**Hand-over after the visit to the vehicle parts distributor**

They sell spares for older cars, tractors and cabin boats on 12 V, and want one universal headlight pull switch with its own fuse. Volume is 50,000 a year.

- Settings, in order of pull: off, parking, low beam, high beam. Tail lamps burn in all three "on" settings. The road must never go dark between low and high beam.
- Headlamps and tail lamps together draw about 13 A; rate the lamp contacts for 15 A, and the path through the fuse for 30 A. Lamps return through the chassis.
- One SFE 30 glass fuse (6.35 x 36.5 mm) protects every output. Owners change it by hand without opening the switch. One further output is fused but always live.
- Six bare wires, up to 4 mm², connected with only a screwdriver.
- Dashboards are 1 to 3 mm thick, with a 9.75 mm hole for 3/8-24 UNF fittings.
- Space behind the panel, wires excluded: 75 mm deep, 45 x 45 mm across.
- It hangs from that hole alone, sometimes in thin sheet: 95 g at most.
- Changing a setting takes 10 to 35 N. Less, and a tractor shakes it loose; more, and people complain.
- It survives a 100 N pull or push at the ends of travel, and a 50 N sideways knock on the knob.
- Panel and switch body are earthed. No live metal within 0.8 mm of either.
- Dust and damp air, no spray.
- Works cost, fuse included: €2.80.

The maker is a general small-electrics firm. It has injection and compression moulding, lathes, presses with progressive dies, laser cutting, cold heading, thread rolling, spring coiling, wire forming and assembly benches. Die casting, plating, extrusions, printed circuits and catalogue hardware come from regular suppliers.

The designer's answer:

**What the brief comes down to**

Three things set the layout: a 36.5 mm fuse that stays reachable, six screw connections, and four settings on one straight pull. The electrical case is 15 A through one moving contact. The mechanical cases are 100 N along the knob and 50 N across it when it is fully out.

**Where the fuse goes**

Behind the switch, the fuse would make it 59.7 + 36.5 = 96 mm deep, against 75 allowed. On a side wall of the case, a clip 13.7 mm high on 2.5 mm of insulation makes the 32.8 mm body 49 mm wide, against 45. So one insulating board closes an open steel box. The fuse and terminals stand on its outside, and five of the six rivets that hold them also serve the contacts inside.

The board is phenolic laminate, 56 x 34 x 2.5 mm. The three lamp rivets lie on the centre line at 9.4 mm pitch, so their 5 mm heads stand 4.4 mm apart. Low beam and parking terminals are turned to 67 and 55 degrees, which opens their screws to 11 mm or more. The stroke is 3 x 9.4 = 28.2 mm.

**Never dark between beams**

Separate leaf switches for each lamp would need timing against each other. I use one brass bridge instead. Two domes run on copper strips 8.5 mm either side of centre, one for the fused feed and one for the tail lamps. A skid behind them runs along the centre rivets. Its flat is 6.6 mm long and the gap between flat crowns is 6.2 mm, so it reaches the next rivet about 0.4 mm before leaving the last.

When off, domes and skid stand on bare board. They climb 0.6 mm in the first pull and then run level.

The spring sits 4.2 mm behind the domes and 8.4 mm ahead of the centre contact, so each of the three takes a third of its force. Strips have 5.2 x 0.6 = 3.1 mm² of section, the bridge's bar 3.0 beside its hole and the rivets 4.2, so away from the contact points 15 A gives 5 A/mm² at worst. Silver-faced contacts would run cooler, but the €2.80 decides for bare copper and brass, pressed firmly and wiped at every pull.

**Holding a setting**

One spring does two jobs: it presses the bridge up and a 6 mm ball down on a wave-shaped track. Two springs would need a second pocket in the slider. The wire is 0.7 mm, the coil 6 mm outside with five active turns, which gives 3.2 N/mm. From 12.4 mm free it works at 9.0 mm (11 N, off), 8.4 mm (13 N, on) and 6.2 mm (20 N, on a crest). Each contact gets 4.3 N when on.

I would like to press the wave into the case floor, but our dies emboss at 45 degrees. With friction of 0.18 the ramp alone then asks 20 N x tan 55° = 29 N, and rubbing at the ball's collar and the contacts takes it past 35. An acetal track with 30 degree ramps brings the estimate to 18 to 27 N when greased. It lies in a 3 mm trough with plain 45 degree sides. Two pegs hold it, the rear one in a slot that takes up pitch errors.

**Slider, stops and panel**

A 6 mm steel rod draws a U-shaped carrier. Its cross walls push a moulded bakelite pad along but let it float toward the board. The pad keeps the live bridge off the spring and carrier. Case length over the end walls follows: 21.7 carrier + 28.2 stroke + 1.0 overtravel + 1.4 walls + 0.6 bushing rim + 1.0 spare = 53.9 mm.

Hard pulls must not reach the pad or ball. Going out, the carrier meets the bushing's inner rim; going in, the knob meets its nose. Both stops lie 0.5 mm past the last valley, so the ball always seats. At 100 N the rod's 3.7 mm thread relief sees 9 MPa, and its rolled end about 16 MPa in shear (12.8 x 0.5 mm).

The bushing carries the 3/8-24 thread and a 12 mm collar behind the panel. The knob unscrews so that the bushing can pass the hole.

**Making it at 50,000 a year**

A die-cast zinc case with 1.5 mm walls would weigh about 45 g and one of 1 mm steel sheet about 35 g. Either takes the switch past 95 g, so the case is 0.7 mm sheet, at 24 g. Case, carrier, terminals, strips and bridge come from progressive dies, which ask for one thickness, real bend radii and reliefs at folded corners. A 1.2 mm terminal holds too little M4 thread, so a drawn collar makes it 2.5 mm. Clamp plates and washer are simple blankings. The fuse clips are 0.5 mm phosphor bronze, formed on a multi-slide and tinned.

Bushing and rod are cold-formed in soft C10C steel, because their ends are rolled over at assembly. Rivets are headed from copper wire, and the spring is coiled from spring steel. Knob (ABS) and track are injection moulded, the pad compression moulded, all with draft. The laminate is laser cut, as our dies work metal. Steel sheet parts, bushing and rod are zinc plated against damp.

Fuse, ball, M4 screws, panel nut and knob insert are bought.

**Order of assembly**

1. Lay strips, clips and terminals on the board. The two fuse terminals slide in lengthwise under the clips' necks. Set six rivets.
2. Stake the case's front lugs, the track and the bushing. The bushing's punch enters by a 9.6 mm hole in the rear wall.
3. Lay in the carrier, pass the greased rod through, and roll its end over through the same hole.
4. Grease. Add ball, spring, pad and bridge, press the board down and fold six tabs over it.
5. Fit clamp plates, screws, fuse, washer, nut and knob. Test continuity, insulation and pull force.

**Check against the brief**

- Settings and tail lamps: met. No dark gap: met by 0.4 mm on nominal sizes, and if tolerances use that up, the skid's 6.6 mm flat still can't drop between heads 4.4 mm apart; continuity is tested on each switch.
- 15 A in the contacts, 30 A through the fuse: not shown yet. The brass bridge sees 5 A/mm² and the bronze fuse clips 4, but heat sets the limit; temperature rise is to be worked out and tested, steel terminals included. The 30 A fuse won't cut a fault between 15 and 30 A, which can double the current density. Clean contacts of about 0.5 mΩ then drop 30 x 0.5 = 15 mV, and copper softens at 120 mV; the heat test must run at 30 A too, on worn contacts.
- Fuse: the clips grip 5.7 and 4.1 mm of its caps, and it levers out from outside. Ease by hand to be tested. The clips have no end stops; friction holds it lengthwise, with about 4 x 8 x 0.2 = 6 N on 1.6 g, and the fuse terminals' screws behind its ends stop it before a cap leaves its clip. The always-live output is there.
- Wires: six M4 screws with clamp plates; met. The front terminal's screw faces the panel, so its wire goes on before mounting.
- Panel: met. On 3 mm the nut has its full thread (3 + 1.2 + 4.75 = 8.95 of 9.1 mm).
- Space: 64 mm deep and 38 x 36 mm across; met if the space need not be centred on the hole, as the fuse clips reach 24.2 mm from its axis, against 22.5. The distributor is still to be asked; if it must be centred, the clips have to come 1.7 mm nearer the axis.
- Mass: met, 91 g against 95. Depth for the ball's 2.2 mm lift costs steel, and a 1 mm case would make it 91 - 24 + 35 = 102 g. The stiffness of the 0.7 mm case is to be tested before its dies are cut, as they suit one thickness.
- Pull force: 18 to 27 N estimated, to be tested. Run dry it passes 35 N, which stays open: the grease must be proved to last, or the track needs flatter ramps. A knob let go within about 1.3 mm of a crest can stay there, though the lamps are lit.
- 100 N: met by the stresses above, as soft steel yields from about 200 MPa; the knob's end face sees 6 MPa on the bushing's nose, and ABS bears about 40. 50 N knock: to be tested. At 45 mm from the bushing the rod sees 2,250 / 21.2 = 106 MPa. If the knob works loose, the thread relief, 16 mm from the knock, sees 800 / 4.97 = 161 MPa. That is why the stud is M5: the 3 mm relief of an M4 would see 800 / 2.65 = 302 MPa.
- Live clearance: met. Inside, about 1.0 mm from bridge to carrier with play taken up; outside, 1.6 mm from feed terminal to case tab, or about 1.1 mm with play. The front terminal's screw head stands 3.9 mm from the panel, and a 4 mm² wire under it uses 2.3, so 1.6 mm stays clear. The bushing's collar is 5.8 mm long for this; 1.5 mm less would leave 0.1 mm.
- Dust and damp: nothing is sealed; plating and grease to be tested.
- Cost: not costed, so €2.80 isn't shown; it must be added up piece by piece before tools are ordered. Bare contacts, one shared spring, a sheet case and bought hardware serve it.

design.py (build123d, millimetres) builds the pieces and their assembly, and ends with product, the parts list, where each made piece names the folder of its shop programs. Its other words: bodies: what moves as one, the first standing still; joins: how the copies of a body hold; joints: a tree, each at 0 in the pose drawn; after: joints that move first; holds_by: the pair that keeps a setting, or hand, or load; flexible: thin and springy; stops: copies that meet at the end of a range; followers: pushed along until they touch; springs: their two ends; order: each copy with the way it comes from, and how far; show: about six seconds of the product at work; stands: false if it is held, hung or bolted down; mounted: what a wall, door or bench holds; set: formed after fitting; comes_out: pulls right out; part_of: the larger machine; yearly: how many are made in a year; spec: the ratings, loads, sizes and flows of such a product.

FILE: design.py
"""Fused push-pull headlight switch, 12 V: off, park, low beam, high beam."""
from math import cos, radians, sin, sqrt, tan

from build123d import *

# The switch's own frame: x from the board's knob end, y across the board, z outward from its inner face.

BOARD_L, BOARD_W, BOARD_CORNER = 56, 34, 1
BOARD_T, NOTCH_PLAY = 2.5, 0.1  # the case's tabs locate it in its notches
STEP, PULLS = 9.4, 3  # pitch of the contacts and of the detents
A_X, D_X, FRONT_X, ROW_Y = 47.8, 21.9, 12.3, 8.5
TERMINALS = {  # the rivet's x and y, and the way that the screw head faces
    "A": (A_X, -ROW_Y, 0),  # battery
    "B": (D_X + 2 * STEP, 0, 55),  # parking lamps
    "C": (D_X + STEP, 0, 67),  # low beam
    "D": (D_X, 0, 90),  # high beam
    "E": (FRONT_X, ROW_Y, 90),  # tail lamps
    "F": (FRONT_X, -ROW_Y, 180)}  # fused feed
BOARD_HOLE, TAIL_HOLE, TAIL_HOLE_X = 2.4, 2.7, 5.2

# Case
T, BEND_R, EDGE_R = 0.7, 0.8, 0.5  # steel sheet: thickness, inner bend radius, least corner radius
CASE_W, CASE_D, AXIS_Z = 32.8, 16.2, -8
FRONT_WALL_X, REAR_WALL_X = 2.1, BOARD_L  # outer faces
GAP, RELIEF = 0.4, 2.4  # at the folded corners; the gap leaves room to overbend the long walls
LUG_H, LUG_Z, LUG_PLAY = 8, -7, 0.3  # the front wall's lugs are staked tight in windows of the long walls
LUG_Y = CASE_W / 2 - T + (T + 2 * LUG_PLAY) * (LUG_H + 2 * LUG_PLAY) / LUG_H  # before staking, with the metal that fills the window
TAB_W, TAB_TIP_Y = 4.4, 13.5
TAB_R, TAB_DIP = 0.5, 8  # each tab arches round the board's edge and presses with its tip
TABS = {1: (4.6, 26.1, 44.5), -1: (4.6, 26.1, 40)}  # x along each side
TROUGH_H = 3  # embossed in the floor for the detent track
PUNCH_HOLE = 9.6  # in the rear wall, for the punches that set bushing and rod
INNER_Y, FLOOR_Z = CASE_W / 2 - T, T - CASE_D

# Bushing: 3/8-24 UNF, for a panel hole of 9.75
BUSH_D, BUSH_PITCH, NOSE_X, NOSE_CHAMFER = 9.525, 25.4 / 24, -13.5, 0.7
COLLAR_D, COLLAR_X, BREAK = 12, -3.7, 0.3  # long enough to keep the front terminal, with a 4 mm2 wire, off the panel
RUNOUT_L, BORE = 1.1, 6.1  # the rolled thread ends under the washer
BUSH_BLANK_D = BUSH_D - 0.65 * BUSH_PITCH
SPIGOT_AF, RIM_D, RIM_H = 7.5, 9.2, 0.6  # a headed hexagon keys it in the case, and its end is rolled over
BUSH_L, COLLAR_L = FRONT_WALL_X - NOSE_X, FRONT_WALL_X - COLLAR_X
NUT_AF, NUT_H = 14, 4.75  # on a 4 mm dashboard the nut is about flush with the bushing's nose
WASHER_D, WASHER_HOLE, WASHER_T = 18, 9.8, 1.2

# Knob
KNOB_D, KNOB_L, KNOB_RIM_Z, KNOB_RIM_R = 21.5, 18.6, 16.2, 0.8
RIM_FROM, RIM_ARC, KNOB_CROWN = -66, 112, (0.6, 1.3)  # the rim's arc in degrees, and the fullness of the face
NECK_D, NECK_TOP_D, NECK_TOP_Z, NECK_R = 10.4, 11.6, 14, 3.2
INSERT_D, INSERT_L, CORE_D, CORE_TIP_D, CORE_DEPTH = 6.5, 8, 4.1, 3.9, 15.8  # the core pin passes through the insert
OVERTRAVEL = 0.5  # from the end detents to the stops
KNOB_X, STROKE = NOSE_X - OVERTRAVEL, PULLS * STEP

# Carrier and rod
CARRIER_X = FRONT_WALL_X + T + RIM_H + OVERTRAVEL + STROKE  # its front face
CARRIER_L, CARRIER_W, CARRIER_H, CARRIER_Z = 21.7, 18, 11.5, FLOOR_Z + 0.45
CARRIER_T = 1  # thicker sheet than the case's
CUTOUT_W, CUTOUT_H, CUTOUT_R = 6.6, 7.7, 3  # lets the rod's setting punch through the rear wall
GUIDE_D, GUIDE_H = 6.3, 2.2  # drawn collar round the ball and the spring's foot
ROD_D, ROD_L = BORE - 0.1, CARRIER_X - KNOB_X
M4, M4_PITCH = 4, 0.7  # the terminals' screws
M5, M5_PITCH = 5, 0.8  # the knob's stud
STUD_L, STUD_RELIEF_D, STUD_RELIEF_W, STUD_CHAMFER = 7.5, 3.7, 1.2, 0.5
TENON_AF, PEEN_D, PEEN_H, HOLLOW_D = 3.8, 5.2, 0.5, 2.4  # a headed hexagon with a hollow end that is rolled over

# One spring presses the bridge on the contacts and the ball on the track: 11 N when off, 13 N when on, 20 N on a crest.
# Greased, a detent lets go at 18 to 27 N on the knob.
# The pulls join the feed strip to the tail strip and to B, then C, then D.
# Bridge, pad, spring and ball
LEAD = 12.6  # from the centre contact forward to the domes on the strips
DOMES = [(-LEAD / 3, ROW_Y), (-LEAD / 3, -ROW_Y)]  # about the spring, so that each of the three contacts takes a third
SPRING_X = D_X + STROKE - 2 * LEAD / 3
BRIDGE_T, BRIDGE_R, BRIDGE_RIM, BRIDGE_HOLE = 0.6, 0.5, 3.4, 1.8
DOME_D, DOME_H = 1.2, 1.5
SKID_X, SKID_L, SKID_W = 3.8, 7, 6  # the centre contact reaches the next rivet before it leaves the last
SKID_ANGLE, SKID_TAIL = 25, 0.8
EAR_W, EAR_Y, EAR_DROP, PAD_NOTCH_Y = 3, 13.6, 1.4, 12.7
BRIDGE_Z = -DOME_H - BRIDGE_T
PAD_T, PLAY, DRAFT = 1.6, 0.3, 0.5
SOCKET_D, SOCKET_H, SOCKET_FLARE = 9.6, 2, 12  # its flare finds the spring
PAD_L, PAD_W = CARRIER_L - 2 * (CARRIER_T + PLAY), 2 * (INNER_Y - PLAY)
PAD_LEG_W, PAD_LEG_H = 10, 2.5  # four legs guide the pad on the carrier's walls
BALL_D = 6
SPRING_D, WIRE_D, SPRING_FREE, SPRING_COILS = 6, 0.7, 12.4, 5

# Detent track: ramps that meet in crests throw the slider into the next position
# It is a piece of its own, as the case's die embosses only at 45 degrees
TRACK_L, TRACK_W, TRACK_X = STROKE + BALL_D, 5, SPRING_X - STROKE / 2
FLANK, VALLEY_Z, VALLEY_R, CREST_R = 30, 0.45, 2.3, 0.6
PEG_D, PEG_HEAD_D, PEG_HEAD_H = 2.2, 3.4, 0.6  # two pegs are heat-staked under the floor
PEG_PLAY = 0.3  # each way: the front peg locates the track in a hole, the rear one lies in a slot
TRACK_Z, WAVE_H = FLOOR_Z - TROUGH_H, STEP / 2 * tan(radians(FLANK))
BALL_Z = TRACK_Z + VALLEY_Z + BALL_D / 2 / cos(radians(FLANK))
BALL_LIFT = WAVE_H - (BALL_D / 2 + CREST_R) * (1 / cos(radians(FLANK)) - 1)
SPRING_Z = BALL_Z + sqrt((BALL_D / 2) ** 2 - (SPRING_D / 2 - WIRE_D) ** 2)
SPRING_L = BRIDGE_Z - PAD_T - SPRING_Z

# Contact strips
CONTACT_H = 0.6  # thickness of the strips and height of the contact heads
STRIP_L, EYE_W, EYE_L, EYE_R, TIP_W = 21, 7, 5, 2, 3.4  # one edge is cut back, clear of the terminals' tails
# The end dips into a slot: it locates the strip, and lifts the dome before the ball is over the first crest.
RAMP_L, RAMP_ANGLE, SLOT_L, SLOT_X = 2.3, 15, 2.8, 22.1

# Rivets
SET_D, SET_H, CHEQUER_PITCH, CHEQUER_W = 3.4, 0.6, 0.8, 0.2
RIVET_HOLE, SUNK_D = 2.3, 3.1
HEAD_D, HEAD_LAND, CROWN_D, CROWN_R = 5, 0.3, 3.6, 1  # the contact head

# Terminals
TERMINAL_T, FOOT_W, FOOT_TAPER_X, FOOT_R, FOOT_NECK_X = 1.2, 6.8, 1.9, 4, 3.8
TAIL_W, TAIL_X, TAIL_R = 1.8, 6, 0.6
LEG_W, LEG_X, LEG_R = 8.2, 8.9, 1.5
SHOULDER_Z = 3  # the leg widens above its bend, clear of the case's tabs
SCREW_Z, TAIL_DROP, THREAD_COLLAR_H = 7, 1.8, 1.3
LEG_TOP = SCREW_Z + LEG_W / 2
PLATE_W, PLATE_T, PLATE_HOLE = 8.6, 0.6, 4.2
SCREW_L, SCREW_HEAD_D, SCREW_HEAD_H, SCREW_SLOT = 6, 7, 2.6, 1  # M4 pan head, JIS B1111; over a 4 mm2 wire it still fills the thread

# Fuse and clips: the jaws take the caps of an SFE 30 fuse, 1/4 x 1-7/16 in
FUSE_D, FUSE_L, FUSE_X, CAP_L = 6.35, 36.5, 28, 6.35
ELEMENT_W, ELEMENT_END_W, ELEMENT_TAPER = 0.6, 1.6, 2
CAP_T, GLASS_T, ELEMENT_T = 0.2, 0.6, 0.8
CLIP_T, CLIP_R, CLIP_L, CLIP_ROOT_Y, CLIP_LIP = 0.5, 1, 7.6, 5.9, 1.9
FUSE_Z, CLIP_RAKE, CLIP_RAKE_Z = 10, 13, 1.8
CLIP_SEAT, CLIP_CATCH = (32, 1.45), (18, 1.2)  # degrees round the cap, and the run on to the neck: below and above
CLIP_PRELOAD = 3  # degrees that each free jaw stands inside its place on the cap, for 8 N


# Outlines and bent sections are lists of corners: (u, v), or (u, v, radius) where rounded.
def about_u(half):
    """A shape that is symmetric about its first axis."""
    return half + [(u, -v, *r) for u, v, *r in reversed(half)]


def about_v(half):
    """A shape that is symmetric about its second axis."""
    return [(-u, v, *r) for u, v, *r in reversed(half)] + half


def hexagon(flats):
    return [(flats / sqrt(3) * cos(radians(a)), flats / sqrt(3) * sin(radians(a)), EDGE_R) for a in range(0, 360, 60)]


def channel(u0, u1, bottom, top, t):
    """The middle line of a U with these outer faces."""
    return [(u0 + t / 2, top), (u0 + t / 2, bottom + t / 2, BEND_R), (u1 - t / 2, bottom + t / 2, BEND_R), (u1 - t / 2, top)]


def face(corners, plane=Plane.XY):
    """A sketch of the face inside the corners."""
    with BuildSketch(plane) as sketch:
        with BuildLine():
            FilletPolyline([c[:2] for c in corners], radius=[sum(c[2:]) for c in corners], close=True)
        make_face()
    return sketch.sketch


def bent(corners, thickness, plane):
    """A sketch of bent sheet, from the corners of its middle line with their inner radii."""
    with BuildSketch(plane) as sketch:
        with BuildLine():
            FilletPolyline([c[:2] for c in corners], radius=[c[2] + thickness / 2 for c in corners[1:-1]])
        trace(line_width=thickness)
    return sketch.sketch


def board_edge(side):
    """One long edge of the board, with its three notches."""
    edge, bottom, half = BOARD_W / 2, INNER_Y - NOTCH_PLAY, TAB_W / 2 + NOTCH_PLAY
    corners = [(0, edge - BOARD_CORNER)]
    for x in TABS[side]:
        corners += [(x - half, edge), (x - half, bottom), (x + half, bottom), (x + half, edge)]
    corners[1] = (corners[1][0], CASE_W / 2)
    return [(x, side * y) for x, y in corners + [(BOARD_L, edge)]]


BOARD_OUTLINE = board_edge(-1) + board_edge(1)[::-1]
RIVET_HOLES = [(x, y) for x, y, _ in TERMINALS.values()]
TAIL_HOLES = [(x - TAIL_HOLE_X * cos(radians(a)), y - TAIL_HOLE_X * sin(radians(a))) for x, y, a in TERMINALS.values()]
STRIPS = [(FRONT_X, -ROW_Y), (FRONT_X, ROW_Y)]
SLOTS = [(x + SLOT_X, y) for x, y in STRIPS]
SLOT_W = TIP_W + PLAY
PEGS = [(-STEP, 0), (STEP, 0)]
PEG_HOLE_X, PEG_SLOT_X = (TRACK_X + x for x, _ in PEGS)
TROUGH_L, TROUGH_W = TRACK_L + 2 * PLAY, TRACK_W + 2 * PLAY

CASE_ACROSS = channel(-CASE_W / 2, CASE_W / 2, -CASE_D, 0, T)
CASE_ALONG = channel(FRONT_WALL_X, REAR_WALL_X, -CASE_D, 0, T)
TAB_REACH, TAB_TIP_Z = INNER_Y + T / 2 - TAB_TIP_Y, BOARD_T + T / 2 * cos(radians(TAB_DIP))
TAB_SECTION = [(INNER_Y + T / 2, 0), (INNER_Y + T / 2, TAB_TIP_Z + TAB_REACH * tan(radians(TAB_DIP)), TAB_R), (TAB_TIP_Y, TAB_TIP_Z)]
TAB_L = FilletPolyline([c[:2] for c in TAB_SECTION], radius=TAB_R + T / 2).length
CARRIER_SECTION = channel(0, CARRIER_L, 0, CARRIER_H, CARRIER_T)
TERMINAL_SECTION = [(TERMINAL_T / 2 - TAIL_X, -TAIL_DROP), (TERMINAL_T / 2 - TAIL_X, TERMINAL_T / 2, TAIL_R),
                    (LEG_X - TERMINAL_T / 2, TERMINAL_T / 2, LEG_R), (LEG_X - TERMINAL_T / 2, LEG_TOP)]
FOOT_SIDE = [(-FOOT_NECK_X, TAIL_W / 2, EDGE_R), (-FOOT_TAPER_X, FOOT_W / 2, FOOT_R)]
LEG_SIDE = [(SHOULDER_Z, FOOT_W / 2, EDGE_R), (SHOULDER_Z + (LEG_W - FOOT_W) / 2, LEG_W / 2, EDGE_R), (LEG_TOP, LEG_W / 2, EDGE_R)]
STRIP_SECTION = [(-EYE_L, CONTACT_H / 2), (STRIP_L, CONTACT_H / 2, BEND_R),
                 (STRIP_L + RAMP_L, CONTACT_H / 2 + RAMP_L * tan(radians(RAMP_ANGLE)))]
BRIDGE_SECTION = about_v([(EAR_Y - BRIDGE_T / 2, BRIDGE_T / 2, BRIDGE_R), (EAR_Y - BRIDGE_T / 2, -EAR_DROP)])
SKID_SLOPE, SKID_Z = tan(radians(SKID_ANGLE)), BRIDGE_T / 2 + DOME_H
SKID_SECTION = [(-LEAD / 3 + BRIDGE_RIM, BRIDGE_T / 2), (SKID_X - DOME_H / SKID_SLOPE, BRIDGE_T / 2, BRIDGE_R), (SKID_X, SKID_Z, BRIDGE_R),
                (SKID_X + SKID_L, SKID_Z, BRIDGE_R), (SKID_X + SKID_L + SKID_TAIL, SKID_Z - SKID_TAIL * SKID_SLOPE)]


def strip_outline(tip_x):
    """An eye for the rivet, the dome's runway, and a narrow tip for the slot."""
    eye, tip = EYE_W / 2, TIP_W / 2
    return [(-EYE_L, eye, EYE_R), (eye, eye, EYE_R), (EYE_W - tip, tip, EYE_R), (tip_x, tip, 0.4), (tip_x, -tip, 0.4),
            (STRIP_L - tip, -tip, EYE_R), (STRIP_L - eye, -eye, EYE_R), (-EYE_L, -eye, EYE_R)]


def bridge_outline(ear_y, tongue_x):
    """A bar for the two strips and a tongue for the centre row; the T keeps clear of the battery rivet."""
    x, y, rim = DOMES[0][0], ROW_Y + BRIDGE_RIM, BRIDGE_RIM
    return about_u([(x - rim, y, 1), (x - EAR_W / 2, y, 0.3), (x - EAR_W / 2, ear_y), (x + EAR_W / 2, ear_y), (x + EAR_W / 2, y, 0.3),
                    (x + rim, y, 1), (x + rim, SKID_W / 2, EDGE_R), (tongue_x, SKID_W / 2)])


def clip_section():
    """Each jaw: root, a narrow neck that seats the fuse cap, belly, a wider neck that catches it, lead-in lip."""
    (below, seat_run), (above, catch_run), r = CLIP_SEAT, CLIP_CATCH, (FUSE_D + CLIP_T) / 2
    seat, belly, catch = (Vector(0, FUSE_Z) + Vector(r, run).rotate(Axis.Z, angle) for angle, run in
                          ((-below, -seat_run), (above, -r * tan(radians(above + below) / 2)), (above, catch_run)))
    lip = CLIP_LIP / sqrt(2)
    return about_v([(CLIP_ROOT_Y, CLIP_T / 2, CLIP_R), (seat.X, seat.Y, CLIP_R), (belly.X, belly.Y, FUSE_D / 2),
                    (catch.X, catch.Y, CLIP_R), (catch.X + lip, catch.Y + lip)])


def make_board():
    with BuildPart() as board:
        with BuildSketch():
            add(face(BOARD_OUTLINE))
            with Locations(RIVET_HOLES):
                Circle(BOARD_HOLE / 2, mode=Mode.SUBTRACT)
            with Locations(TAIL_HOLES):
                Circle(TAIL_HOLE / 2, mode=Mode.SUBTRACT)
            with Locations(SLOTS):
                Rectangle(SLOT_L, SLOT_W, mode=Mode.SUBTRACT)
        extrude(amount=BOARD_T)
    return board.part


def make_tab(folded):
    """A tab of the case's +y wall: folded over the board, or upright as it leaves the die."""
    with BuildPart() as tab:
        if folded:
            extrude(bent(TAB_SECTION, T, Plane.YZ), TAB_W / 2, both=True)
            with BuildSketch():
                with Locations((0, TAB_TIP_Y + TAB_W)):
                    SlotOverall(2 * TAB_W, TAB_W, rotation=90)
            extrude(amount=TAB_L, mode=Mode.INTERSECT)
        else:
            with BuildSketch(Plane.XZ.offset(-INNER_Y)):
                SlotOverall(2 * TAB_L, TAB_W, rotation=90)
            extrude(amount=-T)
            split(bisect_by=Plane.XY)
    return tab.part


def make_case(folded=True):
    """Closed, or as it leaves the die: tabs upright, and the lugs loose in their windows."""
    hanging = (Align.MIN, Align.CENTER, Align.MAX)
    wall_y = (INNER_Y + T / 2, -INNER_Y - T / 2)
    with BuildPart() as case:
        extrude(bent(CASE_ACROSS, T, Plane.YZ.offset(FRONT_WALL_X + RELIEF)), REAR_WALL_X - FRONT_WALL_X - 2 * RELIEF)
        extrude(bent(CASE_ALONG, T, Plane.XZ), CASE_W / 2 - RELIEF, both=True)
        with Locations([(0, y) for y in wall_y]):  # above the corner reliefs the walls meet
            Box(REAR_WALL_X, T, CASE_D - RELIEF, align=hanging)
        with Locations((FRONT_WALL_X, 0), (REAR_WALL_X - T, 0)):
            Box(T, 2 * (INNER_Y - GAP), CASE_D - RELIEF, align=hanging)
        if not folded:
            with Locations([(FRONT_WALL_X + T / 2, y, LUG_Z) for y in wall_y]):
                Box(T + 2 * LUG_PLAY, T, LUG_H + 2 * LUG_PLAY, mode=Mode.SUBTRACT)
        with Locations((FRONT_WALL_X + T / 2, 0, LUG_Z)):
            Box(T, CASE_W if folded else 2 * LUG_Y, LUG_H)
        extrude(face(hexagon(SPIGOT_AF), Plane.YZ.shift_origin((0, 0, AXIS_Z))), FRONT_WALL_X + T, mode=Mode.SUBTRACT)
        with Locations(Plane.YZ.offset(REAR_WALL_X).shift_origin((REAR_WALL_X, 0, AXIS_Z))):
            Hole(PUNCH_HOLE / 2, T)
        for z, mode in (-CASE_D, Mode.ADD), (FLOOR_Z, Mode.SUBTRACT):
            with BuildSketch(Plane.XY.offset(z)):
                with Locations((TRACK_X, 0)):
                    RectangleRounded(TROUGH_L + 2 * TROUGH_H, TROUGH_W + 2 * TROUGH_H, EDGE_R + TROUGH_H)
            extrude(amount=-TROUGH_H, taper=45, mode=mode)
        with BuildSketch(Plane.XY.offset(TRACK_Z)):
            with Locations((PEG_HOLE_X, 0)):
                Circle(PEG_D / 2)
            with Locations((PEG_SLOT_X, 0)):
                SlotCenterToCenter(2 * PEG_PLAY, PEG_D)
        extrude(amount=-T, mode=Mode.SUBTRACT)
        tab = make_tab(folded)
        for side, places in TABS.items():
            with Locations([(x, 0) for x in places]):
                add(tab, rotation=(0, 0, 90 - 90 * side))
    return case.part


def make_detent_track(staked=True):
    """z = 0 is its seat in the case's trough. Without its pegs, for the blank."""
    end = VALLEY_Z + (TRACK_L - STROKE) / 2 * tan(radians(FLANK))
    wave = [(n * STEP / 2 - STROKE / 2, VALLEY_Z + WAVE_H * (n % 2), CREST_R if n % 2 else VALLEY_R) for n in range(2 * PULLS + 1)]
    with BuildPart() as track:
        with BuildSketch():
            RectangleRounded(TRACK_L, TRACK_W, EDGE_R)
        extrude(amount=VALLEY_Z + WAVE_H, taper=2 * DRAFT)
        extrude(face([(-TRACK_L / 2, 0), (-TRACK_L / 2, end), *wave, (TRACK_L / 2, end), (TRACK_L / 2, 0)], Plane.XZ),
                TRACK_W, both=True, mode=Mode.INTERSECT)
        if staked:
            for d, z, length in (PEG_D, 0, T), (PEG_HEAD_D, -T, PEG_HEAD_H):
                with Locations([(x, y, z - length / 2) for x, y in PEGS]):
                    Cylinder(d / 2, length)
    return track.part


def make_carrier():
    guide = (SPRING_X - CARRIER_X, 0)
    with BuildPart() as carrier:
        extrude(bent(CARRIER_SECTION, CARRIER_T, Plane.XZ), CARRIER_W / 2, both=True)
        with BuildSketch(Plane.YZ.offset(CARRIER_L)):
            with Locations((0, CARRIER_H)):
                RectangleRounded(CUTOUT_W, 2 * CUTOUT_H, CUTOUT_R)
        extrude(amount=-CARRIER_T, mode=Mode.SUBTRACT)
        fillet(carrier.edges().filter_by(Axis.X).group_by(Axis.Z)[-1], EDGE_R)
        extrude(face(hexagon(TENON_AF), Plane.YZ.shift_origin((0, 0, AXIS_Z - CARRIER_Z))), CARRIER_T, mode=Mode.SUBTRACT)
        with Locations(guide):
            Cylinder((GUIDE_D + CARRIER_T) / 2, CARRIER_T + GUIDE_H, align=(Align.CENTER, Align.CENTER, Align.MIN))
            Hole(GUIDE_D / 2)
    return carrier.part

def make_terminal():
    with BuildPart() as terminal:
        extrude(bent(TERMINAL_SECTION, TERMINAL_T, Plane.XZ), FOOT_W / 2, both=True)
        extrude(face(about_u([(-TAIL_X - T, TAIL_W / 2), *FOOT_SIDE, (LEG_X + T, FOOT_W / 2)])), 2 * SCREW_Z, both=True, mode=Mode.INTERSECT)
        leg = about_u([(LEG_R + TERMINAL_T, FOOT_W / 2), *LEG_SIDE])
        extrude(face(leg, Plane((LEG_X, 0, 0), x_dir=(0, 0, 1), z_dir=(1, 0, 0))), TERMINAL_T, dir=(-1, 0, 0))
        Hole(RIVET_HOLE / 2)
        for d, mode in (M4 + TERMINAL_T, Mode.ADD), (M4, Mode.SUBTRACT):  # drawn collar, tapped M4
            with BuildSketch(Plane.YZ.offset(LEG_X)):
                with Locations((0, SCREW_Z)):
                    Circle(d / 2)
            extrude(amount=-TERMINAL_T - THREAD_COLLAR_H, mode=mode)
    return terminal.part


def make_clamp_plate():
    with BuildPart() as plate:
        with BuildSketch():
            RectangleRounded(PLATE_W, PLATE_W, EDGE_R)
            Circle(PLATE_HOLE / 2, mode=Mode.SUBTRACT)
        extrude(amount=PLATE_T)
    return plate.part


def make_panel_washer():
    with BuildPart() as washer:
        with BuildSketch():
            Circle(WASHER_D / 2)
            Circle(WASHER_HOLE / 2, mode=Mode.SUBTRACT)
        extrude(amount=WASHER_T)
    return washer.part

def make_contact_strip():
    with BuildPart() as strip:
        extrude(bent(STRIP_SECTION, CONTACT_H, Plane.XZ), EYE_W / 2, both=True)
        extrude(face(strip_outline(STRIP_L + 2 * RAMP_L)), STRIP_L, both=True, mode=Mode.INTERSECT)
        with Locations(Rot(180, 0, 0)):
            CounterSinkHole(RIVET_HOLE / 2, SUNK_D / 2, counter_sink_angle=90)
    return strip.part


def make_bridge():
    with BuildPart() as bridge:
        extrude(bent(BRIDGE_SECTION, BRIDGE_T, Plane.YZ), 2 * STEP, both=True)
        extrude(face(bridge_outline(EAR_Y + T, 0)), STEP, both=True, mode=Mode.INTERSECT)
        with Locations((DOMES[0][0], 0)):
            Hole(BRIDGE_HOLE / 2)
        for z, mode in (BRIDGE_T, Mode.ADD), (0, Mode.SUBTRACT):
            with Locations([(x, y, z + DOME_H / 2) for x, y in DOMES]):
                Cone(DOME_D / 2 + DOME_H, DOME_D / 2, DOME_H, mode=mode)
        fillet(bridge.edges().group_by(Axis.Z)[-1], BRIDGE_R)
        extrude(bent(SKID_SECTION, BRIDGE_T, Plane.XZ), SKID_W / 2, both=True)
    return bridge.part


def make_pad():
    """Its top lies at z = 0. A block on it backs the bridge's skid; the spring's socket and the legs hang below."""
    middle = (CARRIER_X + CARRIER_L / 2 - SPRING_X, 0)
    with BuildPart() as pad:
        with BuildSketch():
            with Locations(middle):
                RectangleRounded(PAD_L, PAD_W, EDGE_R)
            with Locations([(DOMES[0][0], side * INNER_Y) for side in (1, -1)]):
                Rectangle(EAR_W + PLAY, 2 * (INNER_Y - PAD_NOTCH_Y), mode=Mode.SUBTRACT)
        extrude(amount=-PAD_T - PAD_LEG_H, taper=DRAFT)
        with BuildSketch(Plane.XY.offset(-PAD_T)):
            with Locations(middle):
                Rectangle(PAD_L - 2 * PAD_T, 2 * PAD_W)
                Rectangle(2 * PAD_L, PAD_W - 2 * PAD_LEG_W)
        extrude(amount=-PAD_LEG_H, taper=-2 * DRAFT, mode=Mode.SUBTRACT)
        for d, taper, mode in (SOCKET_D, DRAFT, Mode.ADD), (SPRING_D + PLAY / 3, -SOCKET_FLARE, Mode.SUBTRACT):
            with BuildSketch(Plane.XY.offset(-PAD_T)):
                Circle(d / 2)
            extrude(amount=-SOCKET_H, taper=taper, mode=mode)
        with BuildSketch():
            with Locations((SKID_X + SKID_L / 2, 0)):
                RectangleRounded(SKID_L - 4 * PLAY, SKID_W / 2, EDGE_R)
        extrude(amount=DOME_H, taper=2 * DRAFT)
    return pad.part


def make_fuse_clip():
    """The jaws are raked toward the middle of the fuse, away from the screw."""
    top, x = 2 * FUSE_Z, CLIP_L / 2
    shift = (top - CLIP_RAKE_Z) * tan(radians(CLIP_RAKE))
    with BuildPart() as clip:
        extrude(bent(clip_section(), CLIP_T, Plane.YZ), CLIP_L, both=True)
        side = [(x, -1), (x, CLIP_RAKE_Z), (x - shift, top), (-x - shift, top), (-x, CLIP_RAKE_Z), (-x, -1)]
        extrude(face(side, Plane.XZ), CLIP_L, both=True, mode=Mode.INTERSECT)
        Hole(RIVET_HOLE / 2, CLIP_T)
    return clip.part


def rivet_head(sunk):
    """Half section of the inner head, from the axis to the shank: a rounded contact, or flush in a strip."""
    if sunk:
        return [(0, -CONTACT_H), (SUNK_D / 2, -CONTACT_H), (RIVET_HOLE / 2, (SUNK_D - RIVET_HOLE) / 2 - CONTACT_H)]
    return [(0, -CONTACT_H), (CROWN_D / 2, -CONTACT_H, CROWN_R), (HEAD_D / 2, -HEAD_LAND), (HEAD_D / 2, 0), (RIVET_HOLE / 2, 0)]


def make_rivet(sunk, clip):
    """As set, by a chequered punch. z = 0 is the board's inner face."""
    top = BOARD_T + TERMINAL_T + CLIP_T * clip
    with BuildPart() as rivet:
        revolve(face(rivet_head(sunk) + [(RIVET_HOLE / 2, top), (SET_D / 2, top), (SET_D / 2, top + SET_H, EDGE_R), (0, top + SET_H)], Plane.XZ))
        with BuildSketch(Plane.XY.offset(top + SET_H)):
            with GridLocations(CHEQUER_PITCH, 0, 3, 1):
                Rectangle(CHEQUER_W, SET_D)
            with GridLocations(0, CHEQUER_PITCH, 1, 3):
                Rectangle(SET_D, CHEQUER_W)
        extrude(amount=-CHEQUER_W, mode=Mode.SUBTRACT)
    return rivet.part


def make_contact_rivet():
    return make_rivet(sunk=False, clip=False)


def make_battery_rivet():
    return make_rivet(sunk=False, clip=True)


def make_tail_rivet():
    return make_rivet(sunk=True, clip=False)


def make_feed_rivet():
    return make_rivet(sunk=True, clip=True)


def make_bushing(staked=True):
    """z = 0 is the collar's seat on the case. Without its staked end, for the blank."""
    thread = COLLAR_L + RUNOUT_L
    with BuildPart() as bushing:
        revolve(face([(0, 0), (COLLAR_D / 2, 0, BREAK), (COLLAR_D / 2, COLLAR_L, EDGE_R), (BUSH_BLANK_D / 2, COLLAR_L),
                      (BUSH_BLANK_D / 2, thread), (BUSH_D / 2, thread), (BUSH_D / 2, BUSH_L - NOSE_CHAMFER),
                      (BUSH_D / 2 - NOSE_CHAMFER, BUSH_L), (0, BUSH_L)], Plane.XZ))
        if staked:
            extrude(face(hexagon(SPIGOT_AF)), -T)
            with Locations((0, 0, -T - RIM_H / 2)):
                Cylinder(RIM_D / 2, RIM_H)
        with Locations((0, 0, BUSH_L)):
            CounterSinkHole(BORE / 2, BORE / 2 + BREAK, counter_sink_angle=90)
    return bushing.part


def make_rod(peened=True):
    """z = 0 is the shoulder on the carrier. Without its peened end, for the blank."""
    relief, tip = ROD_L + STUD_RELIEF_W, ROD_L + STUD_L
    with BuildPart() as rod:
        revolve(face([(0, 0), (ROD_D / 2, 0), (ROD_D / 2, ROD_L), (STUD_RELIEF_D / 2, ROD_L), (STUD_RELIEF_D / 2, relief),
                      (M5 / 2, relief), (M5 / 2, tip - STUD_CHAMFER), (M5 / 2 - STUD_CHAMFER, tip), (0, tip)], Plane.XZ))
        if peened:
            extrude(face(hexagon(TENON_AF)), -CARRIER_T)
            with Locations((0, 0, -CARRIER_T - PEEN_H / 2)):
                Cylinder(PEEN_D / 2, PEEN_H)
                Cylinder(HOLLOW_D / 2, PEEN_H, mode=Mode.SUBTRACT)
    return rod.part


def make_knob():
    rim = KNOB_D / 2
    with BuildPart() as knob:
        with BuildSketch(Plane.XZ):
            with BuildLine():
                edge = CenterArc((rim - KNOB_RIM_R, KNOB_RIM_Z), KNOB_RIM_R, RIM_FROM, RIM_ARC)
                FilletPolyline((INSERT_D / 2, 0), (NECK_D / 2, 0), (NECK_TOP_D / 2, NECK_TOP_Z), edge @ 0, radius=[EDGE_R, NECK_R])
                Spline(edge @ 1, (0, KNOB_L), tangents=[edge % 1, (-1, 0)], tangent_scalars=KNOB_CROWN)
                FilletPolyline((0, KNOB_L), (0, CORE_DEPTH), (CORE_TIP_D / 2, CORE_DEPTH), (CORE_D / 2, INSERT_L),
                               (INSERT_D / 2, INSERT_L), (INSERT_D / 2, 0), radius=[0, 1, 0, 0])
            make_face()
        revolve()
    return knob.part


def make_tube(outer, inner, length):
    with BuildPart() as tube:
        with BuildSketch():
            Circle(outer / 2)
            Circle(inner / 2, mode=Mode.SUBTRACT)
        extrude(amount=length)
    return tube.part


def make_spring():
    return make_tube(SPRING_D, SPRING_D - 2 * WIRE_D, SPRING_L)


def make_knob_insert():
    return make_tube(INSERT_D, M5, -INSERT_L)


def make_ball():
    with BuildPart() as ball:
        Sphere(BALL_D / 2)
    return ball.part


def make_panel_nut():
    corner, flat = NUT_AF / sqrt(3), 0.99 * NUT_AF / 2
    drop = (corner - flat) * tan(radians(30))
    with BuildPart() as nut:
        with BuildSketch():
            RegularPolygon(corner, 6)
        extrude(amount=NUT_H)
        revolve(face([(BUSH_D / 2, 0), (flat, 0), (corner, drop), (corner, NUT_H - drop), (flat, NUT_H), (BUSH_D / 2, NUT_H)], Plane.XZ),
                mode=Mode.INTERSECT)
    return nut.part


def make_terminal_screw():
    r = SCREW_HEAD_D / 2
    with BuildPart() as screw:
        revolve(face([(0, -SCREW_L), (M4 / 2 - BREAK, -SCREW_L), (M4 / 2, BREAK - SCREW_L), (M4 / 2, 0), (r, 0, BREAK),
                      (r, SCREW_HEAD_H - 0.5, 1.5), (r / 3, SCREW_HEAD_H, 3), (0, SCREW_HEAD_H)], Plane.XZ))
        with Locations((0, 0, SCREW_HEAD_H)):  # slot and cross recess
            Box(SCREW_HEAD_D, SCREW_SLOT, 2 * SCREW_SLOT, mode=Mode.SUBTRACT)
            Box(SCREW_SLOT, M4, SCREW_HEAD_H, mode=Mode.SUBTRACT)
    return screw.part


def make_fuse_glass():
    return make_tube(FUSE_D - 2 * CAP_T, FUSE_D - 2 * (CAP_T + GLASS_T), FUSE_L - 2 * CAP_T)


def make_fuse_cap():
    with BuildPart() as cap:
        revolve(face([(0, 0), (FUSE_D / 2, 0, BREAK), (FUSE_D / 2, CAP_L), (FUSE_D / 2 - CAP_T, CAP_L),
                      (FUSE_D / 2 - CAP_T, CAP_T), (0, CAP_T)], Plane.XZ))
    return cap.part


def make_fuse_element():
    """A zinc strip, narrowed between the caps."""
    half, wide = FUSE_L / 2 - CAP_T, FUSE_L / 2 - CAP_L
    end = [(wide - ELEMENT_TAPER, ELEMENT_W / 2), (wide, ELEMENT_END_W / 2), (half, ELEMENT_END_W / 2)]
    with BuildPart() as element:
        extrude(face(about_u(about_v(end))), ELEMENT_T / 2, both=True)
    return element.part


POSE = Pos(0, 0, BOARD_W / 2) * Rot(90, 0, 0)
OUT, IN, FRONT = [0, -1, 0], [0, 1, 0], [-1, 0, 0]


def at(x=0, y=0, z=0):
    return POSE * Pos(x, y, z)


def point(x, y, z):
    return list(at(x, y, z).position)


def on_axis(x):
    """On the rod's axis, with z toward the knob."""
    return at(x, 0, AXIS_Z) * Rot(0, -90, 0) * Rot(0, 0, 90)


def rivet_at(name):
    x, y, angle = TERMINALS[name]
    return at(x, y) * Rot(0, 0, angle)


def terminal_at(name):
    return rivet_at(name) * Pos(0, 0, BOARD_T + CLIP_T * (name in "AF"))


def screw_at(name, out):
    return terminal_at(name) * Pos(LEG_X + out, 0, SCREW_Z) * Rot(0, 90, 0)


def fuse_at(end, inset=0):
    return at(FUSE_X + end * (FUSE_L / 2 - inset), -ROW_Y, BOARD_T + FUSE_Z) * Rot(0, -90 * end, 0)


if __name__ == "__main__":
    terminal, plate, screw, rivet = make_terminal(), make_clamp_plate(), make_terminal_screw(), make_contact_rivet()
    clip, strip, cap = make_fuse_clip(), make_contact_strip(), make_fuse_cap()
    assembly = Compound(children=[
        at() * make_case(),  # Case-1
        at() * make_board(),  # Board-1
        *[terminal_at(name) * terminal for name in TERMINALS],  # Terminal
        *[screw_at(name, 0) * plate for name in TERMINALS],  # Clamp plate
        *[screw_at(name, PLATE_T) * Rot(0, 0, 90 * (name != "B")) * screw for name in TERMINALS],  # Terminal screw
        rivet_at("A") * make_battery_rivet(),  # Battery rivet-1
        *[rivet_at(name) * rivet for name in "BCD"],  # Contact rivet
        rivet_at("E") * make_tail_rivet(),  # Tail rivet-1
        rivet_at("F") * make_feed_rivet(),  # Feed rivet-1
        *[at(x, y, -CONTACT_H) * strip for x, y in STRIPS],  # Contact strip
        *[rivet_at(name) * Pos(0, 0, BOARD_T) * clip for name in "AF"],  # Fuse clip
        *[fuse_at(end) * cap for end in (1, -1)],  # Fuse cap
        fuse_at(-1, CAP_T) * make_fuse_glass(),  # Fuse glass-1
        at(FUSE_X, -ROW_Y, BOARD_T + FUSE_Z) * make_fuse_element(),  # Fuse element-1
        on_axis(FRONT_WALL_X) * make_bushing(),  # Bushing-1
        on_axis(COLLAR_X) * make_panel_washer(),  # Panel washer-1
        on_axis(COLLAR_X - WASHER_T) * make_panel_nut(),  # Panel nut-1
        on_axis(KNOB_X) * Rot(0, 0, 90) * make_knob(),  # Knob-1
        on_axis(KNOB_X) * Rot(180, 0, 0) * make_knob_insert(),  # Knob insert-1
        on_axis(CARRIER_X) * make_rod(),  # Rod-1
        at(CARRIER_X, 0, CARRIER_Z) * make_carrier(),  # Carrier-1
        at(TRACK_X, 0, TRACK_Z) * make_detent_track(),  # Detent track-1
        at(SPRING_X, 0, BALL_Z) * make_ball(),  # Detent ball-1
        at(SPRING_X, 0, SPRING_Z) * make_spring(),  # Spring-1
        at(SPRING_X, 0, BRIDGE_Z) * make_pad(),  # Pad-1
        at(SPRING_X, 0, BRIDGE_Z) * make_bridge(),  # Bridge-1
    ])

ZINC, FUSE = "#b5a66a zinc steel", "glass fuse SFE 30, 30 A 32 V, 6.35 x 36.5"  # the zinc is passivated yellow
GREASE = "synthetic contact grease NLGI 2, a film on its sliding faces"
RIVETS = ["Battery rivet-1", "Contact rivet-1", "Contact rivet-2", "Contact rivet-3", "Tail rivet-1", "Feed rivet-1"]
FACING = [[cos(radians(a)), 0, sin(radians(a))] for _, _, a in TERMINALS.values()]

product = {
    "name": "Fused push-pull headlight switch",
    "yearly": 50000,
    "part_of": "vehicle dashboard and its 12 V lighting circuit",
    "stands": False,
    "mounted": ["Bushing-1"],
    "pieces": {
        "Case": {"folder": "case", "material": "steel DC01", "finish": ZINC, "set": True},
        "Board": {"folder": "board", "material": "phenolic laminate", "finish": "#2a1c20 plastic"},
        "Terminal": {"folder": "terminal", "material": "steel DC01", "finish": ZINC},
        "Clamp plate": {"folder": "clamp_plate", "material": "steel DC01", "finish": ZINC},
        "Battery rivet": {"folder": "battery_rivet", "material": "copper", "finish": "copper", "set": True},
        "Contact rivet": {"folder": "contact_rivet", "material": "copper", "finish": "copper", "set": True},
        "Tail rivet": {"folder": "tail_rivet", "material": "copper", "finish": "copper", "set": True},
        "Feed rivet": {"folder": "feed_rivet", "material": "copper", "finish": "copper", "set": True},
        "Contact strip": {"folder": "contact_strip", "material": "copper", "finish": "copper"},
        "Fuse clip": {"folder": "fuse_clip", "material": "phosphor bronze", "finish": "tin", "flexible": True},
        "Bushing": {"folder": "bushing", "material": "cold-heading steel C10C", "finish": ZINC, "set": True},
        "Panel washer": {"folder": "panel_washer", "material": "steel DC01", "finish": ZINC},
        "Knob": {"folder": "knob", "material": "ABS", "finish": "black plastic"},
        "Rod": {"folder": "rod", "material": "cold-heading steel C10C", "finish": ZINC, "set": True},
        "Carrier": {"folder": "carrier", "material": "steel DC01", "finish": ZINC},
        "Detent track": {"folder": "detent_track", "material": "acetal (POM)", "finish": "white plastic", "set": True},
        "Spring": {"folder": "spring", "material": "spring steel", "finish": "steel"},
        "Pad": {"folder": "pad", "material": "bakelite", "finish": "#7a4528 plastic"},
        "Bridge": {"folder": "bridge", "material": "brass C260", "finish": "brass"},
        "Detent ball": {"bought": "BALL 6"},
        "Knob insert": {"bought": "knurled insert M5 x 8, 6.5 outside", "material": "brass", "finish": "brass", "grams": 0.9,
                        "threads": [{"male": False, "d": M5, "pitch": M5_PITCH, "from": [0, 0, 0], "to": [0, 0, -INSERT_L]}]},
        "Terminal screw": {"bought": "pan head screw JIS B1111 M4x6", "material": "steel", "finish": ZINC, "grams": 1,
                           "threads": [{"male": True, "d": M4, "pitch": M4_PITCH, "from": [0, 0, 0], "to": [0, 0, -SCREW_L]}]},
        "Panel nut": {"bought": "panel nut 3/8-24 UNF", "material": "steel", "finish": ZINC, "grams": 3.6,
                      "threads": [{"male": False, "d": BUSH_D, "pitch": BUSH_PITCH, "from": [0, 0, 0], "to": [0, 0, NUT_H]}]},
        "Fuse cap": {"bought": FUSE, "material": "brass", "finish": "nickel", "grams": 0.3},
        "Fuse glass": {"bought": FUSE, "material": "glass", "finish": "clear", "grams": 0.9},
        "Fuse element": {"bought": FUSE, "material": "zinc", "finish": "zinc", "grams": 0.1},
    },
    "bodies": {
        "housing": ["Case-1"],
        "slider": ["Rod-1", "Carrier-1"],
        "knob": ["Knob-1", "Knob insert-1"],
        "contact": ["Pad-1", "Bridge-1"],
        "ball": ["Detent ball-1"],
        "nut": ["Panel nut-1"],
        **{f"screw {name}": [f"Terminal screw-{n}"] for n, name in enumerate(TERMINALS, 1)},
    },
    "joins": [
        *[[name, f"Terminal-{n}", "stake"] for n, name in enumerate(RIVETS, 1)],
        ["Case-1", "Board-1", "stake"],
        ["Bushing-1", "Case-1", "stake"],
        ["Rod-1", "Carrier-1", "stake"],
        ["Detent track-1", "Case-1", "stake"],
        ["Knob insert-1", "Knob-1", "overmould"],
        *[[f"Fuse clip-{n}", f"Fuse cap-{n}", "snap"] for n in (1, 2)],
    ],

    "joints": [
        {"name": "pull", "type": "slide", "on": "housing", "moves": "slider", "at": point(0, 0, AXIS_Z), "axis": FRONT,
         "range": [-OVERTRAVEL, STROKE + OVERTRAVEL], "holds_by": ["Detent ball-1", "Detent track-1"]},
        # Domes and skid climb together in the first pull and then run level, so the pad stays within 1.5 degrees of square.
        {"name": "float", "type": "slide", "on": "slider", "moves": "contact", "at": point(SPRING_X, 0, BRIDGE_Z), "axis": IN,
         "range": [0, CONTACT_H]},
        {"name": "detent", "type": "slide", "on": "slider", "moves": "ball", "at": point(SPRING_X, 0, BALL_Z), "axis": OUT,
         "range": [0, BALL_LIFT]},
        {"name": "panel clamp", "type": "screw", "on": "housing", "moves": "nut", "at": point(0, 0, AXIS_Z), "axis": FRONT,
         "pitch": BUSH_PITCH, "range": [0, 360 * (COLLAR_X - WASHER_T - NOSE_X) / BUSH_PITCH], "comes_out": True, "after": {"pull": STROKE}},
        {"name": "knob off", "type": "screw", "on": "slider", "moves": "knob", "at": point(KNOB_X, 0, AXIS_Z), "axis": FRONT,
         "pitch": M5_PITCH, "range": [0, 360 * STUD_L / M5_PITCH], "comes_out": True},
        *[{"name": f"wire clamp {name}", "type": "screw", "on": "housing", "moves": f"screw {name}", "at": list(screw_at(name, 0).position),
           "axis": way, "pitch": M4_PITCH, "range": [0, 360 * (SCREW_L - PLATE_T) / M4_PITCH], "comes_out": True}
          for name, way in zip(TERMINALS, FACING)],
    ],
    "stops": [
        {"joint": "pull", "at": -OVERTRAVEL, "between": ["Knob-1", "Bushing-1"]},
        {"joint": "pull", "at": STROKE + OVERTRAVEL, "between": ["Carrier-1", "Bushing-1"]},
    ],
    "followers": [
        {"joint": "float", "between": ["Bridge-1", "Contact strip-1", "Contact strip-2", "Board-1", *RIVETS[1:]], "toward": -1},
        {"joint": "detent", "between": ["Detent ball-1", "Detent track-1"], "toward": -1},
    ],
    "springs": [{"copy": "Spring-1", "from": ["ball", point(SPRING_X, 0, SPRING_Z)],
                 "to": ["contact", point(SPRING_X, 0, SPRING_Z + SPRING_L)]}],

    "order": [
        {"group": "terminal board", "steps": [
            {"put": ["Board-1"]},
            {"put": ["Contact strip-1", "Contact strip-2"], "from": IN, "travel": 10},
            {"put": ["Fuse clip-1", "Fuse clip-2"], "from": OUT, "travel": 10},
            {"put": [f"Terminal-{n}" for n in range(2, 6)], "from": OUT, "travel": 20},
            # The fuse terminals slide in lengthwise under the jaws' necks, until their tails drop into the board.
            *[{"put": [f"Terminal-{n}"], "path": [[0, -TAIL_DROP - 0.05, 0], [20 * way, 0, 0]]} for n, way in ((1, 1), (6, -1))],
            {"put": RIVETS, "from": IN, "travel": 15}]},
        {"put": ["Case-1"]},
        {"put": ["Detent track-1"], "from": OUT, "travel": 25, "grease": GREASE},
        {"put": ["Bushing-1"], "from": FRONT, "travel": 15},  # it and the rod are set through the rear walls
        {"put": ["Carrier-1"], "from": OUT, "travel": 25},
        {"put": ["Rod-1"], "from": FRONT, "travel": 55, "grease": GREASE},
        *[{"put": [name], "from": OUT, "travel": 25, "grease": GREASE} for name in ("Detent ball-1", "Spring-1", "Pad-1", "Bridge-1")],
        {"put": ["@terminal board"], "from": OUT, "travel": 25, "grease": GREASE},
        *[{"put": [f"{name}-{n}"], "from": way, "travel": 15}
          for n, way in enumerate(FACING, 1) for name in ("Clamp plate", "Terminal screw")],
        {"put": ["Fuse cap-1", "Fuse cap-2", "Fuse glass-1", "Fuse element-1"], "from": OUT, "travel": 20},
        {"put": ["Panel washer-1"], "from": FRONT, "travel": 25},
        {"put": ["Panel nut-1"], "from": FRONT, "travel": 25},
        {"group": "knob", "steps": [{"put": ["Knob insert-1"]}, {"put": ["Knob-1"], "from": FRONT, "travel": 12}]},
        {"put": ["@knob"], "from": FRONT, "travel": 15},
    ],
    "show": [
        *[{"move": {"pull": n * STEP}, "seconds": 1.3} for n in range(1, PULLS + 1)],
        {"move": {"pull": 0}, "seconds": 2},
    ],
    "spec": {"volts": 12, "watts": 360,  # switched: 15 A a circuit, 30 A through the fuse
             "hot": {"Fuse element-1": 160},
             "size": [92.5, None, None], "grams": 91, "mates": [["Bushing-1", "3/8-24"]],
             "loads": [{"joint": "pull", "newtons": 100},  # a hard pull or push against the stops
                       {"on": "Knob-1", "newtons": 50, "way": [0, 0, -1]},  # a knock
                       {"on": "Board-1", "newtons": 25, "way": IN, "at": point(FUSE_X, -ROW_Y, BOARD_T)},  # the fuse is pressed in
                       {"on": "Terminal-1", "newtons": 30, "way": FRONT, "at": point(A_X + LEG_X, -ROW_Y, BOARD_T + SCREW_Z)}]},  # a screwdriver
}
